Hello,

We grow, slice and polish silicon crystal, and we sell single polished wafers to research laboratories. We need a 100 mm wafer delivered in its own closed carrier, for shipping and storage. We expect to sell 100,000 a year. The carrier goes out free with the wafer, so it must be cheap.

The wafers follow SEMI M1: 99.5 to 100.5 mm across, 0.525 mm thick, with one flat of 30 to 35 mm. Nothing may touch the polished face more than 3 mm in from its edge. The wafer must not move under 3 g of shaking, even after a year on the shelf, and dust must stay out. It needn't be airtight.

The closed carrier must fit our drawers, 125 mm across and 17 mm high, and weigh no more than 60 g with the wafer, for the post. Carriers must stack without sliding off, and take an 80 mm round label on top.

Users wear gloves and have wafer tweezers. They should open it without tools and without changing their grip, and nothing may jump out. Some will be rough. It should survive a 4 N·m twist and a hand leaning on its rim with 100 N, and a thumb pressing the middle of either side with 50 N must not reach the wafer. It is washed in water or isopropanol and sees 5 to 55 °C.

At trade fairs our sales people want to show the wafer bright side up on the closed carrier, with nothing extra to bring.

We have a small plastics moulding shop next door. It can't run moulds with side slides. One person packs by hand, without glue or screws.

Regards,
Wafer sales

# The design

**What the brief comes down to**

The wafer weighs 9.5 g, so 3 g of shaking is only 0.3 N. The hard part is to hold it still for a year while touching almost none of its polished face. The other loads come from hands: 4 N·m of twist, 100 N on the rim and 50 N in the middle.

**Holding a wafer by its edge**

1. *Polished face down, on a narrow cone.* The seat slopes at 4°, so it meets the wafer only where its edge is rounded. The cone starts at R48.2 and the pocket wall is at R50.75, so at most the outer 2.5 mm of the face lies over it. Inside the cone the floor drops 2 mm below the face, and 3 mm at the middle. Face up would put the spring on the polished side. To stay in the 3 mm zone it would have to press outside R47, where it would slip off the flat, 47.3 mm from the centre.

2. *A pocket of Ø101.5 mm.* It leaves 0.5 mm a side round the largest wafer. A nominal flat ends over the drop in the floor, so tweezers get under it at any angular position, and the wall needs no notch that would let dust in. A wafer that lies against the wall at its flat may first need a nudge back.

3. *A separate spider spring on the back.* Foam would shed particles and dry slowly after washing. Arms moulded into a turning lid would scrape 15.5 mm along the wafer's back (R44.5 through 20°). The loose spider touches the lid within R20 and the wafer near R44.5. Its grip on the wafer has over twice the lever, so the slip happens at the hub.

4. *Eight arms, 8.3 mm wide and 1.4 mm thick.* Free, the spider is 5.7 mm high; the shut carrier leaves it 4.2 mm, so it is squeezed by 1.5 mm. Even if the hub were rigid, the strain would be 3 × 1.4 × 1.5 / (2 × 18.5²) = 0.9%, under the 1% I allow for lasting load in polypropylene. Hub and lid also flex, which lowers it. I estimate the preload at 4.6 N, and 3.7 to 5.5 N over moulding scatter.

5. *Rounded heels.* The arms bear on a 6 mm radius, and their tips lift clear of the wafer. With spider and wafer pushed opposite ways, the heels reach about R46.6 on a nominal wafer, still inside its flat.

**Closing it without a jump**

6. *A twist lid.* A hinged box would fit in 125 mm, but its lid swings on an arc and would press one side of the spider first. A snap lid lets go all at once with the spring behind it. A twist lid comes down level and releases the spring gradually.

7. *Six starts, 20° to lock.* The lead is 36 mm, or 0.1 mm for each degree, so 20° draws the lid down 2 mm. The spider floats it only 1.5 mm high, so the thread catches without pressing. A single thread of 3 mm lead would need 240° and a second grip. The helix is 36 / (2π × 53.9), or 6°, well below the friction angle of polypropylene, so it doesn't unwind. It closes anticlockwise.

8. *Two beads and a hard stop.* The thread's noses spring over two beads on the base, 0.3 mm past the crest, and these settle in notches. The base's rim then lands on the lid. End walls 1.5° further on are the last stop.

9. *Nearly square flanks, 5°,* so that a hard twist doesn't spread the skirt. At a friction of 0.2, 4 N·m gives 4000 / (53.9 × 0.313 + 52.4 × 0.2) = 146 N of pull. Over 113 mm of engaged flank that is 1.3 N/mm. At the ramps' thin noses, 0.47 mm thick, it bends them with 1.3 × 0.575 × 6 / 0.47² = 20 MPa; polypropylene yields at about 30, but at 55 °C at only about 20.

**Hands, drawers and stacks**

10. *Grips flush with the lid.* The user must hold the base while turning the lid. Tabs standing out 10 mm a side would make the carrier 132 mm wide. Six serrated grips, 28 mm wide, end at the lid's own R56. They also steady the carrier: the lid's ring lies outside the foot, so on the foot alone 100 N on one side would tip it, with 100 × 3.2 = 320 N·mm against 25 from its own weight. The grips' outer walls therefore stand on the bench too. The skirt's edge is 9 mm above the bench, which leaves finger room in the 30 mm between two grips.

11. *A 2 mm lid plate, and a 1.8 mm floor on eight ribs.* These are meant to keep a thumb off the wafer. The ribs are 1.2 mm thick, two thirds of the floor, to limit sink marks.

12. *A ring on the lid.* Its recess is 100 mm across and 1 mm deep. It takes the label, or the next carrier's foot at R48.5. Inside R54 the grips start 1.2 mm up to clear the ring; their outer walls come down outside it and end 0.2 mm above the lid's rim.

13. *The spider as display stand.* It is 98.8 mm across its tips, so it stands dome up in the same recess and carries the wafer on its flat hub, bright side up.

**Material**

All three mouldings are natural polypropylene. It stands isopropanol, flexes without cracking and is cheap. They weigh 44.5 g together; in polycarbonate they would weigh about 59 g, and with the wafer miss the 60 g limit.

**Making**

- **Base:** injection moulded. The ramps sit on the parting plane and the grips lie between them, so no slides are needed. The gate is underneath, in a dimple where the ribs meet, away from the seat.
- **Lid:** injection moulded with an unscrewing core. The thread therefore keeps its section until it runs out into the ceiling. The outer teeth hold the lid while the core turns, and twelve pins then push on its top.
- **Spider:** injection moulded already domed, gated in a dimple in the hub. The crotches between the arms have a 9 mm radius.
- **Wafer:** sliced from a crystal ground round with its flat, then edge-ground, lapped, etched and polished on the front.
- **Bought:** the label and the bag.

**Packing**

1. Wash and dry the mouldings; check for flash and warp.
2. Stand the base on the bench.
3. Lower the wafer onto the cone, polished face down.
4. Lay the spider on it, dome up.
5. Lay the lid on level and turn it anticlockwise until it clicks and stops.
6. Label and bag.

For a fair, lock the lid on the empty base, stand the spider on it and lay the wafer on top.

**Check against the brief**

| Target | Verdict |
|---|---|
| SEMI M1 wafers, 99.5 to 100.5 mm | The pocket takes them all; the spider misses on the smallest with the longest flat, see the first weak spot |
| Contact within 3 mm of the edge | Met, 2.5 mm at most |
| 125 mm across, 17 mm high | Met, 112 and 14.9 mm |
| 60 g | Met, 54 g |
| Still at 3 g after a year | To be tested |
| Dust | To be tested; the skirt overlaps the neck and the rim lands all round |
| Opens without a second grip, nothing jumps | Met; 20° unlocks and 30° frees the lid. Torque estimated at 0.35 N·m, to be tested, as is whether gloved fingers on the lid drag on the grips |
| 4 N·m twist | Met at room temperature and a friction of 0.2, with 20 MPa. At 55 °C that leaves no margin, so the ramps' noses must be thickened before the base's mould is released; a wet, slippery lock is to be tested |
| 100 N on the rim | Met if spread round the ring: it bends the 1.4 mm wall between rim and foot with 0.32 × 4.7 × 6 / 1.4² = 4.6 MPa. On one side only it doesn't tip the carrier: midway between two grips the bearing still lies 55.3 × cos 15.5° = 53.3 mm from the middle, and the ring's top ends at R52.9. Before the base's mould is released, both tipping and the strength of wall and grips are to be tested with the 100 N on one side |
| 50 N thumb | To be tested; estimated contact at 75 N on top, 65 N below |
| Stacking, 80 mm label | Met; the ring stands 1 mm up round the next foot, and 93 mm is clear inside the pin marks |
| Water, isopropanol, 5 to 55 °C | Material suits; the spring's hold at 55 °C is to be tested |
| Display | Met; the wafer only lies there |
| No slides, glue or screws | Met |
| Cheap | Not costed; moulds, parts and packing are to be priced for 100,000 a year before release |

**Weak spots still open**

- The smallest wafer with the longest flat, pushed opposite to the spider, can bring a heel onto the flat's edge: 44.5 + 1.35 + 1 = 46.85 mm, against 46.6. The heels must move in by 0.5 mm before the spider's mould is made.
- Polypropylene creeps, and I expect the preload to fall to about a third in long storage. From 3.7 N that leaves 1.2 N. Wafer and spider weigh 0.14 N, so they stay seated to about 9 g upward, but sideways friction of 0.2 on two faces holds only about 3.5 g. If the storage test shows less than 3 g, the spider needs more preload.
- The uncut wall makes tweezers reach the flat steeply, at about 50°. Users' own tweezers are to be tried on it; if they can't grip, the base's mouth must widen, and the lid with it.

design.py (build123d, millimetres) builds the pieces and their assembly, and ends with product, the parts list, where each made piece names the folder of its shop programs. Its other words: bodies: what moves as one, the first standing still; joints: a tree, each at 0 in the pose drawn; after: joints that move first; holds_by: the pair that keeps a setting, or hand, or load; loose: taken away before the rest moves; flexible: thin and springy; stops: copies that meet at the end of a range; order: each copy with the way it comes from, and how far; show: about six seconds of the product at work; comes_out: pulls right out; limbs: a latch, tab or flap that bends as part of its piece; yearly: how many are made in a year; spec: the ratings, loads, sizes and flows of such a product; turn: leaves its place by turning; lead: screwed in along its way.

FILE: design.py
"""A 100 mm silicon wafer and its single-wafer carrier: base, twist lid and spider spring.

On display, the spider stands on the shut lid and bears the wafer, polished face up.
For shipping, the wafer lies face down on the base's cone, and the lid presses the spider onto its back.
"""
from math import cos, degrees, radians, sin, sqrt, tan

from build123d import *


# Wafer: SEMI M1, 100 mm
WAFER_R = 50
WAFER_T = 0.525
WAFER_FLAT = 32.5
WAFER_EDGE = 0.25  # radius of the ground edge

# Mouldings
WALL = 1.4
DRAFT = 1  # the base's neck and ramps and the spider's edge are shallow, shrink away from their steel and go without
BLEND = 0.4
TOOTH_DEPTH = 0.5
DIMPLE_D = 6  # sinks the scar of a centre gate
DIMPLE_DEPTH = 0.4

# Lid; heights from the skirt's lower edge
LID_R = 56
LID_H = 5.9
SKIRT_H = 4.7
TEETH = 240
BORE_R = 54.5
CEILING = 3.4  # the land on which the base's rim shuts
PLATE_T = 2  # a firm thumb doesn't push the spider's hub onto the wafer
RING_R = 53.3  # stacking ring
RECESS_R = 50  # takes a label, or the foot of the next carrier
RECESS_Z = 4.9
CHANNEL_R = 54.9  # between the ring and the rim
CHANNEL_DEPTH = 0.3
RIM_STEP = 0.7  # the rim widens by this much, once for each start of the thread
RIM_ARC = 45  # and narrows again over this angle
MARKS = 12  # of the ejectors, which push the lid out of its cavity once the core has unscrewed
MARK_D = 5.5
MARK_CIRCLE_R = 49.5
MARK_DEPTH = 0.2

# Twist lock: a six-start left-hand buttress thread in the lid, which runs under six ramps on the base
STARTS = 6
LEAD = 36
LOCK_TURN = 20  # draws the lid down 2 mm, so the thread picks up while the lid still floats on the spider
THREAD_DEPTH = 0.9
THREAD_T = 1  # at the crest
NOSE = 0.45  # thickness at which thread and ramps begin
FLANK = 5  # bearing side: nearly square, so that overtightening doesn't spread the skirt
BACK_FLANK = 30
PLAY = 0.25  # a side
OVERTURN = 1.5  # degrees from locked to the ramps' end walls, for the mouldings' scatter
END_ARC = 2  # of an end wall
DETENTS = 2  # beads on the base, which click into a notch in the thread's crest
DETENT_ANGLE = 16  # from a ramp's nose
DETENT_R = 6
DETENT_BITE = 0.3  # past the crest

# Spider spring, free
ARMS = 8
ARM_W = 8.3
SPIDER_R = 49.3
SPIDER_H = 5.7
SPIDER_T = 1.4
TIP_T = 0.9
TIP_R = 1
HEEL_R = 44  # the arms bear on rounded heels, which stay inside the wafer's flat; the tips lift clear
HEEL_BLEND = 6
CROTCH_R = 9  # between the arms
ARM_ROOT = 26  # where an arm leaves the hub
HUB_R = 20  # the flat on whose edge the lid presses
SQUEEZE = 1.5  # the spider is this much higher than its room in the loaded carrier

# Base; all of it lies under the lid
LID_Z = 9  # finger room under the skirt
POCKET_R = 50.75  # for SEMI M1 wafers of 99.5 to 100.5 mm
POCKET_H = 1
CONE = 4  # of the seat
SEAT_R = 48  # inside this the floor drops away, so that tweezers get under the wafer's flat
DROP = 2
DISH = 1  # further fall of the floor to its middle
FLOOR_T = 1.8  # with the ribs, a firm thumb doesn't push it onto the polished face
FOOT_R = 48.5
FOOT_TEETH = 120
FOOT_WALL = 1  # under the teeth
GRIP_W = 28  # six serrated finger grips, flush with the lid; so wide that a hand on the lid's ring can't tip the carrier between them
GRIP_Z = 1.2  # in a stack, they clear the ring of the lid below
GRIP_CLEAR_R = 54  # outside this they reach down to the bench
GRIP_ANGLE = 42  # between two ramps
RIBS = 8
RIB_T = 1.2
RIB_Z = 0.3  # in a stack, the ribs clear the bulge of the loaded lid below

LOCK_ANGLE = 15
SPIDER_ANGLE = 17
FLAT_ANGLE = 215

SLOPE = tan(radians(DRAFT))
SECTOR = 360 // STARTS
RISE = LEAD / 360  # of the lid, for a degree
CREST_R = BORE_R - THREAD_DEPTH
NECK_R = CREST_R - PLAY
RAMP_R = BORE_R - PLAY
BASE_H = LID_Z + CEILING
RAMP_TOP = LID_Z + LOCK_TURN * RISE + 2 * NOSE
PILOT = BASE_H - RAMP_TOP  # the chamfered rim stands this far above the ramps, and leads the lid on
GRIP_TOP = LID_Z - PLAY
PLATE_Z = RECESS_Z - PLATE_T
SPIDER_EDGE = SPIDER_R + 0.15  # the toe ends just past the tips' corners
SPIDER_Z = LID_Z + RECESS_Z
WAFER_Z = SPIDER_Z + SPIDER_H
SEAT_Z = LID_Z + PLATE_Z - (SPIDER_H - SQUEEZE) - WAFER_T  # the polished face of the loaded wafer
DISH_R = SEAT_R - DROP / 2
DISH_Z = SEAT_Z - DROP
UPRIGHT = (Align.CENTER, Align.CENTER, Align.MIN)


def polar(radius, angle):
    return radius * cos(radians(angle)), radius * sin(radians(angle))


def seat(radius):
    """Height of the base's cone, which meets the wafer where its edge is rounded."""
    return SEAT_Z + (radius - WAFER_R + WAFER_EDGE) * tan(radians(CONE))


def serrated(radius, teeth, z0, z1):
    """A disc with straight teeth, drafted from this radius at z0."""
    with BuildPart() as disc:
        for z in (z0, z1):
            taper = 1 - SLOPE * abs(z - z0) / radius
            with BuildSketch(Plane.XY.offset(z)):
                Polygon(*[polar(taper * (radius - TOOTH_DEPTH * (k % 2)), 180 * k / teeth) for k in range(2 * teeth)], align=None)
        loft(ruled=True)
    return disc.part


def dimple(z):
    """A shallow cone round a centre gate, to be sunk into a top face at z."""
    with BuildPart() as cone:
        with Locations((0, 0, z - DIMPLE_DEPTH)):
            Cone(DIMPLE_D / 4, DIMPLE_D / 2, DIMPLE_DEPTH, align=UPRIGHT)
    return cone.part


def flank(radius, angle):
    """Height of the lock's bearing flank over the skirt's edge, at this angle from a ramp's nose."""
    return NOSE + (LOCK_TURN - angle) * RISE + (radius - CREST_R) * tan(radians(FLANK))


def thread():
    """One start of the lid's thread. It keeps its section from the mouth into the ceiling, so that the core unscrews."""
    root = BORE_R + BLEND
    root_t = THREAD_T + (root - CREST_R) * (tan(radians(FLANK)) + tan(radians(BACK_FLANK)))
    with BuildPart() as ridge:
        for angle in range(LOCK_TURN, LOCK_TURN - SECTOR, -5):
            inner, outer = flank(CREST_R, angle), flank(root, angle)
            with BuildSketch(Plane.XZ.rotated((0, 0, angle))):
                Polygon((CREST_R, inner - THREAD_T), (root, outer - root_t), (root, outer), (CREST_R, inner), align=None)
        loft()
        Cylinder(LID_R, CEILING + BLEND, align=UPRIGHT, mode=Mode.INTERSECT)
        # The notch is wider than a detent, and bears on the side that keeps the lid shut
        with Locations(polar(CREST_R + DETENT_BITE + 0.05 - 2 * DETENT_R, DETENT_ANGLE - 1)):
            Cylinder(2 * DETENT_R, CEILING, align=UPRIGHT, mode=Mode.SUBTRACT)
    return ridge.part


def ramp():
    """A wedge on the base's neck, flank down, with the end wall that stops the thread's nose."""
    root, end = NECK_R - BLEND, LOCK_TURN + OVERTURN
    with BuildPart() as wedge:
        for k in range(5):
            angle = end * k / 4
            with BuildSketch(Plane.XZ.rotated((0, 0, angle))):
                Polygon((root, LID_Z + flank(root, angle)), (RAMP_R, LID_Z + flank(RAMP_R, angle)), (RAMP_R, RAMP_TOP), (root, RAMP_TOP), align=None)
        loft()
        with BuildSketch(Plane.XZ.rotated((0, 0, end))):
            Polygon((root, LID_Z), (RAMP_R, LID_Z), (RAMP_R, RAMP_TOP), (root, RAMP_TOP), align=None)
        revolve(axis=Axis.Z, revolution_arc=END_ARC)
    return wedge.part


def make_wafer():
    with BuildPart() as wafer:
        with BuildSketch():
            Circle(WAFER_R)
            split(bisect_by=Plane.YZ.offset(sqrt(WAFER_R**2 - (WAFER_FLAT / 2) ** 2)), keep=Keep.BOTTOM)
        extrude(amount=WAFER_T)
        fillet(wafer.edges().filter_by(Plane.XY), WAFER_EDGE)
    return wafer.part


def make_spider():
    crown = SPIDER_H - SPIDER_T
    with BuildPart() as spider:
        # Dome with a flat hub; it runs out in a flat, tapered toe
        with BuildSketch(Plane.XZ) as dome:
            with BuildLine():
                Polyline((HUB_R, crown), (0, crown), (0, SPIDER_H), (HUB_R, SPIDER_H))
                TangentArc((HUB_R, crown), (HEEL_R, 0), tangent=(1, 0))
                TangentArc((HUB_R, SPIDER_H), (HEEL_R, SPIDER_T), tangent=(1, 0))
                Polyline((HEEL_R, 0), (SPIDER_EDGE, 0), (SPIDER_EDGE, TIP_T), (HEEL_R, SPIDER_T))
            make_face()
            fillet(dome.vertices().group_by(Axis.X)[2], HEEL_BLEND)
        revolve(axis=Axis.Z)
        # Arms, with round crotches and blunt tips
        with BuildSketch() as star:
            with PolarLocations(SPIDER_R / 2, ARMS):
                Rectangle(SPIDER_R, ARM_W)
            fillet(star.vertices().sort_by_distance((0, 0, 0))[:ARMS], CROTCH_R)
            fillet(star.vertices().sort_by_distance((0, 0, 0))[-2 * ARMS:], TIP_R)
        extrude(amount=SPIDER_H, mode=Mode.INTERSECT)
        add(dimple(SPIDER_H), mode=Mode.SUBTRACT)
    return spider.part


def make_lid():
    ring_lean = SLOPE * (LID_H - SKIRT_H)
    with BuildPart() as lid:
        # Serrated skirt
        add(serrated(LID_R, TEETH, 0, SKIRT_H))
        # Channel inside the rim, which widens in six steps
        with BuildSketch(Plane.XY.offset(SKIRT_H)):
            with BuildLine():
                for start in range(0, 360, SECTOR):
                    step, end = polar(CHANNEL_R - RIM_STEP, start), polar(CHANNEL_R, start + RIM_ARC)
                    Line(polar(CHANNEL_R, start), step)
                    RadiusArc(step, end, -CHANNEL_R)
                    RadiusArc(end, polar(CHANNEL_R, start + SECTOR), -CHANNEL_R)
            make_face()
        extrude(amount=-CHANNEL_DEPTH, mode=Mode.SUBTRACT)
        # Top plate
        with Locations((0, 0, CEILING)):
            Cylinder(RING_R - BLEND, RECESS_Z - CEILING, align=UPRIGHT)
        with Locations((0, 0, RECESS_Z)), PolarLocations(MARK_CIRCLE_R, MARKS):
            Cylinder(MARK_D / 2, 2 * MARK_DEPTH, mode=Mode.SUBTRACT)
        add(dimple(RECESS_Z), mode=Mode.SUBTRACT)
        # Stacking ring; the round marks run on across it
        with BuildSketch(Plane.YZ) as ring:
            Polygon((RECESS_R - ring_lean, CEILING), (RING_R + ring_lean, CEILING), (RING_R - ring_lean, LID_H), (RECESS_R + ring_lean, LID_H), align=None)
            fillet(ring.vertices().group_by(Axis.Y)[-1], BLEND)
        revolve(axis=Axis.Z)
        with Locations((0, 0, LID_H)), PolarLocations(MARK_CIRCLE_R, MARKS):
            Cylinder(MARK_D / 2, 2 * MARK_DEPTH, mode=Mode.SUBTRACT)
        # Inside: the ceiling rises under the ring, which keeps the wall even
        with BuildSketch(Plane.XZ) as bore:
            Polygon((0, 0), (BORE_R + SLOPE * CEILING, 0), (BORE_R, CEILING), (RECESS_R + 0.5, CEILING), (RECESS_R - 0.5, PLATE_Z), (0, PLATE_Z), align=None)
            fillet(bore.vertices().group_by(Axis.Y)[-1], BLEND)
        revolve(axis=Axis.Z, mode=Mode.SUBTRACT)
        with PolarLocations(0, STARTS):
            add(thread())
    return lid.part


def grip():
    """A serrated finger grip, hollow from below, whose outer wall stands on the bench. The base's own hollows trim its inner end."""
    with BuildPart() as block:
        add(serrated(LID_R, TEETH, GRIP_TOP, 0))
        with BuildSketch(Plane.YZ.offset(FOOT_R - GRIP_W / 4)), Locations((0, GRIP_TOP)):
            Trapezoid(GRIP_W, GRIP_TOP, 90 - DRAFT, rotation=180, align=(Align.CENTER, Align.MIN))
        extrude(amount=LID_R, mode=Mode.INTERSECT)
        with BuildSketch(Plane.XY) as hollow:
            Circle(LID_R - TOOTH_DEPTH - FOOT_WALL)
            Rectangle(2 * LID_R, GRIP_W - 2 * WALL, mode=Mode.INTERSECT)
            fillet(hollow.vertices(), BLEND)
        extrude(amount=GRIP_TOP - WALL, taper=DRAFT, mode=Mode.SUBTRACT)
        # Room for the ring of the lid below
        Cylinder(GRIP_CLEAR_R, GRIP_Z, align=UPRIGHT, mode=Mode.SUBTRACT)
    return block.part


def make_base():
    foot_bore, belly_r, mouth_r = FOOT_R - TOOTH_DEPTH - FOOT_WALL, POCKET_R + WALL, NECK_R - WALL
    knee = SEAT_Z + POCKET_H
    shoulder = knee + mouth_r - POCKET_R  # top of the 45 degree lead-in
    under = DISH_Z - FLOOR_T
    with BuildPart() as base:
        # Serrated foot, which nests in the lid of the carrier below, and the grips by which it is held on the bench
        add(serrated(FOOT_R, FOOT_TEETH, DISH_Z, 0))
        with PolarLocations(0, STARTS, GRIP_ANGLE):
            add(grip())
        # Bowl, outside
        with BuildSketch(Plane.XZ) as bowl:
            Polygon((0, under), (DISH_R + FOOT_WALL / 2, under), (SEAT_R + WALL, seat(SEAT_R) - WALL), (belly_r - SLOPE * WALL, seat(belly_r) - WALL),
                    (belly_r, knee - WALL / 2), (NECK_R, shoulder - WALL / 2), (NECK_R, RAMP_TOP), (NECK_R - PILOT, BASE_H), (0, BASE_H), align=None)
            fillet(bowl.vertices().sort_by(Axis.Y)[2:5], 2 * BLEND)
        revolve(axis=Axis.Z)
        # Hollow of the foot
        with BuildSketch(Plane.XZ) as hollow:
            Polygon((0, 0), (foot_bore + SLOPE * under, 0), (foot_bore, under), (0, under - DISH), align=None)
            fillet(hollow.vertices().sort_by(Axis.Y)[-1], BLEND)
        revolve(axis=Axis.Z, mode=Mode.SUBTRACT)
        # Radial ribs, with the gate's dimple where they meet
        for k in range(RIBS // 2):
            with BuildSketch(Plane.XZ.rotated((0, 0, 360 * k / RIBS))):
                with Locations((0, RIB_Z)):
                    Trapezoid(RIB_T, DISH_Z - DISH - RIB_Z, 90 + DRAFT / 2, align=(Align.CENTER, Align.MIN))
            extrude(amount=foot_bore + BLEND, both=True)
        add(dimple(-RIB_Z), rotation=(180, 0, 0), mode=Mode.SUBTRACT)
        # Bowl, inside: dished floor, conical seat, pocket and lead-in
        with BuildSketch(Plane.XZ) as room:
            Polygon((0, DISH_Z - DISH), (DISH_R, DISH_Z), (SEAT_R, seat(SEAT_R)), (POCKET_R, seat(POCKET_R)), (POCKET_R + SLOPE * POCKET_H, knee),
                    (mouth_r, shoulder), (mouth_r + SLOPE * (BASE_H - shoulder), BASE_H), (0, BASE_H), align=None)
            fillet(room.vertices().sort_by(Axis.Y)[1:6], BLEND)
        revolve(axis=Axis.Z, mode=Mode.SUBTRACT)
        with PolarLocations(0, STARTS):
            add(ramp())
        # Detents, under two of the ramps
        with BuildSketch(Plane.XY.offset(LID_Z)):
            with PolarLocations(CREST_R + DETENT_BITE - DETENT_R, DETENTS, DETENT_ANGLE):
                Circle(DETENT_R)
            Circle(NECK_R - BLEND, mode=Mode.SUBTRACT)
        extrude(amount=RAMP_TOP - LID_Z)
    return base.part


if __name__ == "__main__":
    assembly = Compound(children=[
        Location((0, 0, 0), (0, 0, LOCK_ANGLE)) * make_base(),  # Base-1
        Location((0, 0, LID_Z), (0, 0, LOCK_ANGLE)) * make_lid(),  # Lid-1
        Location((0, 0, SPIDER_Z), (0, 0, SPIDER_ANGLE)) * make_spider(),  # Spider spring-1
        Location((0, 0, WAFER_Z), (0, 0, FLAT_ANGLE)) * make_wafer(),  # Wafer-1
    ])

UP = [0, 0, 1]
TOUCH_TURN = SQUEEZE / RISE  # the lid meets the spider
FREE_TURN = LOCK_TURN + 10  # the lid is loose
OFF_TURN = 300
SPIDER_LIFT = 75
SPIDER_ASIDE = -110
SPIDER_SEATED = SEAT_Z + WAFER_T - SPIDER_Z
WAFER_LIFT = 135
WAFER_SWEEP = 52
WAFER_UNDER = 2 * WAFER_SWEEP - SPIDER_H - WAFER_T  # face down, its back meets the spider's heels
WAFER_SEATED = SEAT_Z - WAFER_Z - SPIDER_LIFT  # on the seat, with the spider lifted away
GAP = 5
PICK = 20
ARM_BEND = round(degrees(SQUEEZE / (HEEL_R - ARM_ROOT)), 1)

# Forces of the loaded carrier: N, and N mm against degrees for the twist. SQUEEZE gives 4.6 N, and a detent 7 N
WAFER_WEIGHT, SPIDER_WEIGHT = 0.093, 0.046
OPENING = [[0, 255], [-0.1, 80], [-1, 345], [-4, 275], [-6, 45], [-TOUCH_TURN, 2], [-FREE_TURN, 2]]  # off the rim, over the detents, on the spider alone
SHUTTING = [[-FREE_TURN, 2], [-TOUCH_TURN, 4], [-6, 80], [-5, 360], [-2, 335], [-0.1, 130], [0, 400]]  # against the spider, click, hand-tight


def arm(k):
    """One arm of the spider, which bends up about its root."""
    angle = 360 * k / ARMS
    ends = zip(polar(ARM_ROOT, angle), polar(SPIDER_R + ARM_W, angle))
    (x0, x1), (y0, y1) = (sorted(pair) if abs(pair[0]) > 1 else (-ARM_W, ARM_W) for pair in ends)
    return {"name": f"arm {k + 1}", "of": "Spider spring-1", "box": [[x0, y0, -1], [x1, y1, SPIDER_H]], "range": [0, ARM_BEND],
            "at": [*polar(ARM_ROOT, angle + SPIDER_ANGLE), WAFER_Z - 0.7 * SPIDER_T], "axis": [*polar(1, angle + SPIDER_ANGLE - 90), 0]}


def carry(act, joint, start, end, copy, at, force):
    """An act against nothing but the piece's weight."""
    return {"act": act, "joint": joint, "from": start, "to": end, "grip": copy, "at": at, "hold": "Base-1",
            "by": [], "curve": [[start, force], [end, force]], "source": "worked"}


def twist(act, curve):
    """The lid is turned by its rim, and the base held by its grips."""
    return {"act": act, "joint": "lid", "from": curve[0][0], "to": curve[-1][0], "grip": "Lid-1", "at": AT_RIM, "hold": "Base-1",
            "by": [LOCK, "Spider spring-1"], "curve": curve, "source": "worked"}


LIMBS = [arm(k) for k in range(ARMS)]
LOCK = ["Lid-1", "Base-1"]
OPEN = {"wafer.slide": WAFER_LIFT, "spider.slide": SPIDER_LIFT, "lid": -OFF_TURN}
AT_FLAT = [*polar(WAFER_R - 4, FLAT_ANGLE), WAFER_Z + WAFER_T]
AT_ARM = [*polar(ARM_ROOT, SPIDER_ANGLE), WAFER_Z - SPIDER_T]
AT_RIM = [0, -LID_R, LID_Z + SKIRT_H / 2]
NATURAL_PP = {"material": "PP", "finish": "translucent #8392ab plastic"}

product = {
    "name": "100 mm silicon wafer with its single-wafer carrier",
    "yearly": 100000,
    "pieces": {
        "Base": {"folder": "base", **NATURAL_PP},
        "Lid": {"folder": "lid", **NATURAL_PP},
        "Spider spring": {"folder": "spider", **NATURAL_PP, "flexible": True},
        "Wafer": {"folder": "wafer", "material": "crystal silicon", "finish": "#7d7e7a polished chrome"},  # bare silicon, polished in front and matt behind
    },
    "bodies": {"base": ["Base-1"], "lid": ["Lid-1"], "spider": ["Spider spring-1"], "wafer": ["Wafer-1"]},
    "joints": [
        {"name": "wafer", "type": "turn-slide", "on": "spider", "moves": "wafer", "loose": True,
         "at": [0, 0, WAFER_Z + WAFER_T / 2 - WAFER_SWEEP], "axis": UP, "about": [0, 1, 0],
         "range": {"slide": [WAFER_SEATED, WAFER_LIFT], "turn": [0, 180]}, "after": OPEN},
        {"name": "spider", "type": "turn-slide", "on": "base", "moves": "spider", "loose": True,
         "at": [-WAFER_R, WAFER_R, SPIDER_Z], "axis": UP,
         "range": {"slide": [SPIDER_SEATED - SQUEEZE, SPIDER_LIFT], "turn": [SPIDER_ASIDE, 0]}, "after": OPEN},
        # The thread ends on the base's rim, which shuts out dust; the detents keep it there
        {"name": "lid", "type": "screw", "on": "base", "moves": "lid", "pitch": -LEAD, "comes_out": True, "holds_by": LOCK,
         "at": [0, 0, LID_Z], "axis": UP, "range": [-OFF_TURN, 0]},
    ],
    "limbs": LIMBS,  # hub and lid flex too, so an arm bears a third of what it would on a rigid root
    "stops": [{"joint": "lid", "at": 0, "between": LOCK}],
    # This builds the display; a packer goes base, wafer, spider, lid
    "order": [{"put": ["Base-1"]},
              {"put": ["Lid-1"], "from": UP, "travel": 4, "lead": -LEAD, "at": [0, 0, 0]},
              {"put": ["Spider spring-1"], "from": UP, "travel": 10},
              {"put": ["Wafer-1"], "from": UP, "travel": 10}],
    "show": [{"move": {"wafer.slide": WAFER_UNDER / 2, "spider.slide": SPIDER_LIFT}, "seconds": 0.7},
             {"move": {"wafer.turn": 180}, "seconds": 0.9},
             {"move": {"wafer.slide": WAFER_UNDER - GAP, "spider.turn": SPIDER_ASIDE}, "seconds": 0.6},
             {"move": {"spider.slide": GAP + 1, "lid": -FREE_TURN}, "seconds": 0.7},
             {"move": {"lid": -OFF_TURN}, "seconds": 0.6},
             {"move": {"spider.turn": 0}, "seconds": 0.9},
             {"move": {"spider.slide": SPIDER_SEATED + GAP}, "seconds": 0.3},
             {"move": {"spider.slide": SPIDER_SEATED, "wafer.slide": WAFER_UNDER}, "seconds": 0.3},
             {"move": {"lid": -TOUCH_TURN}, "seconds": 0.8},
             {"move": {"lid": 0, "spider.slide": SPIDER_SEATED - SQUEEZE, "wafer.slide": WAFER_UNDER + SQUEEZE,
                       **{limb["name"]: ARM_BEND for limb in LIMBS}}, "seconds": 0.6}],
    "spec": {
        "size": [2 * LID_R, 2 * LID_R, None],
        "grams": 54,
        "mates": [],
        "wetted": ["Base-1", "Lid-1", "Spider spring-1"],
        "meets": ["water", "ethanol", "isopropanol"],
        "range_c": [5, 55],
        "loads": [{"joint": "lid", "newton_metres": 4},  # a hand's full twist
                  {"on": "Lid-1", "newtons": 100, "way": [0, 0, -1], "at": [RECESS_R + 1, 0, LID_Z + LID_H]}],
        "acts": [
            twist("twist lid off", OPENING),
            carry("lift spider", "spider.slide", SPIDER_SEATED, SPIDER_SEATED + PICK, "Spider spring-1", AT_ARM, SPIDER_WEIGHT),
            carry("thin pick", "wafer.slide", WAFER_SEATED, WAFER_SEATED + PICK, "Wafer-1", AT_FLAT, WAFER_WEIGHT),
            carry("lay wafer in", "wafer.slide", WAFER_SEATED + PICK, WAFER_SEATED, "Wafer-1", AT_FLAT, -WAFER_WEIGHT),
            carry("lay spider in", "spider.slide", SPIDER_SEATED + PICK, SPIDER_SEATED, "Spider spring-1", AT_ARM, -SPIDER_WEIGHT),
            twist("twist lid shut", SHUTTING),
        ],
    },
}
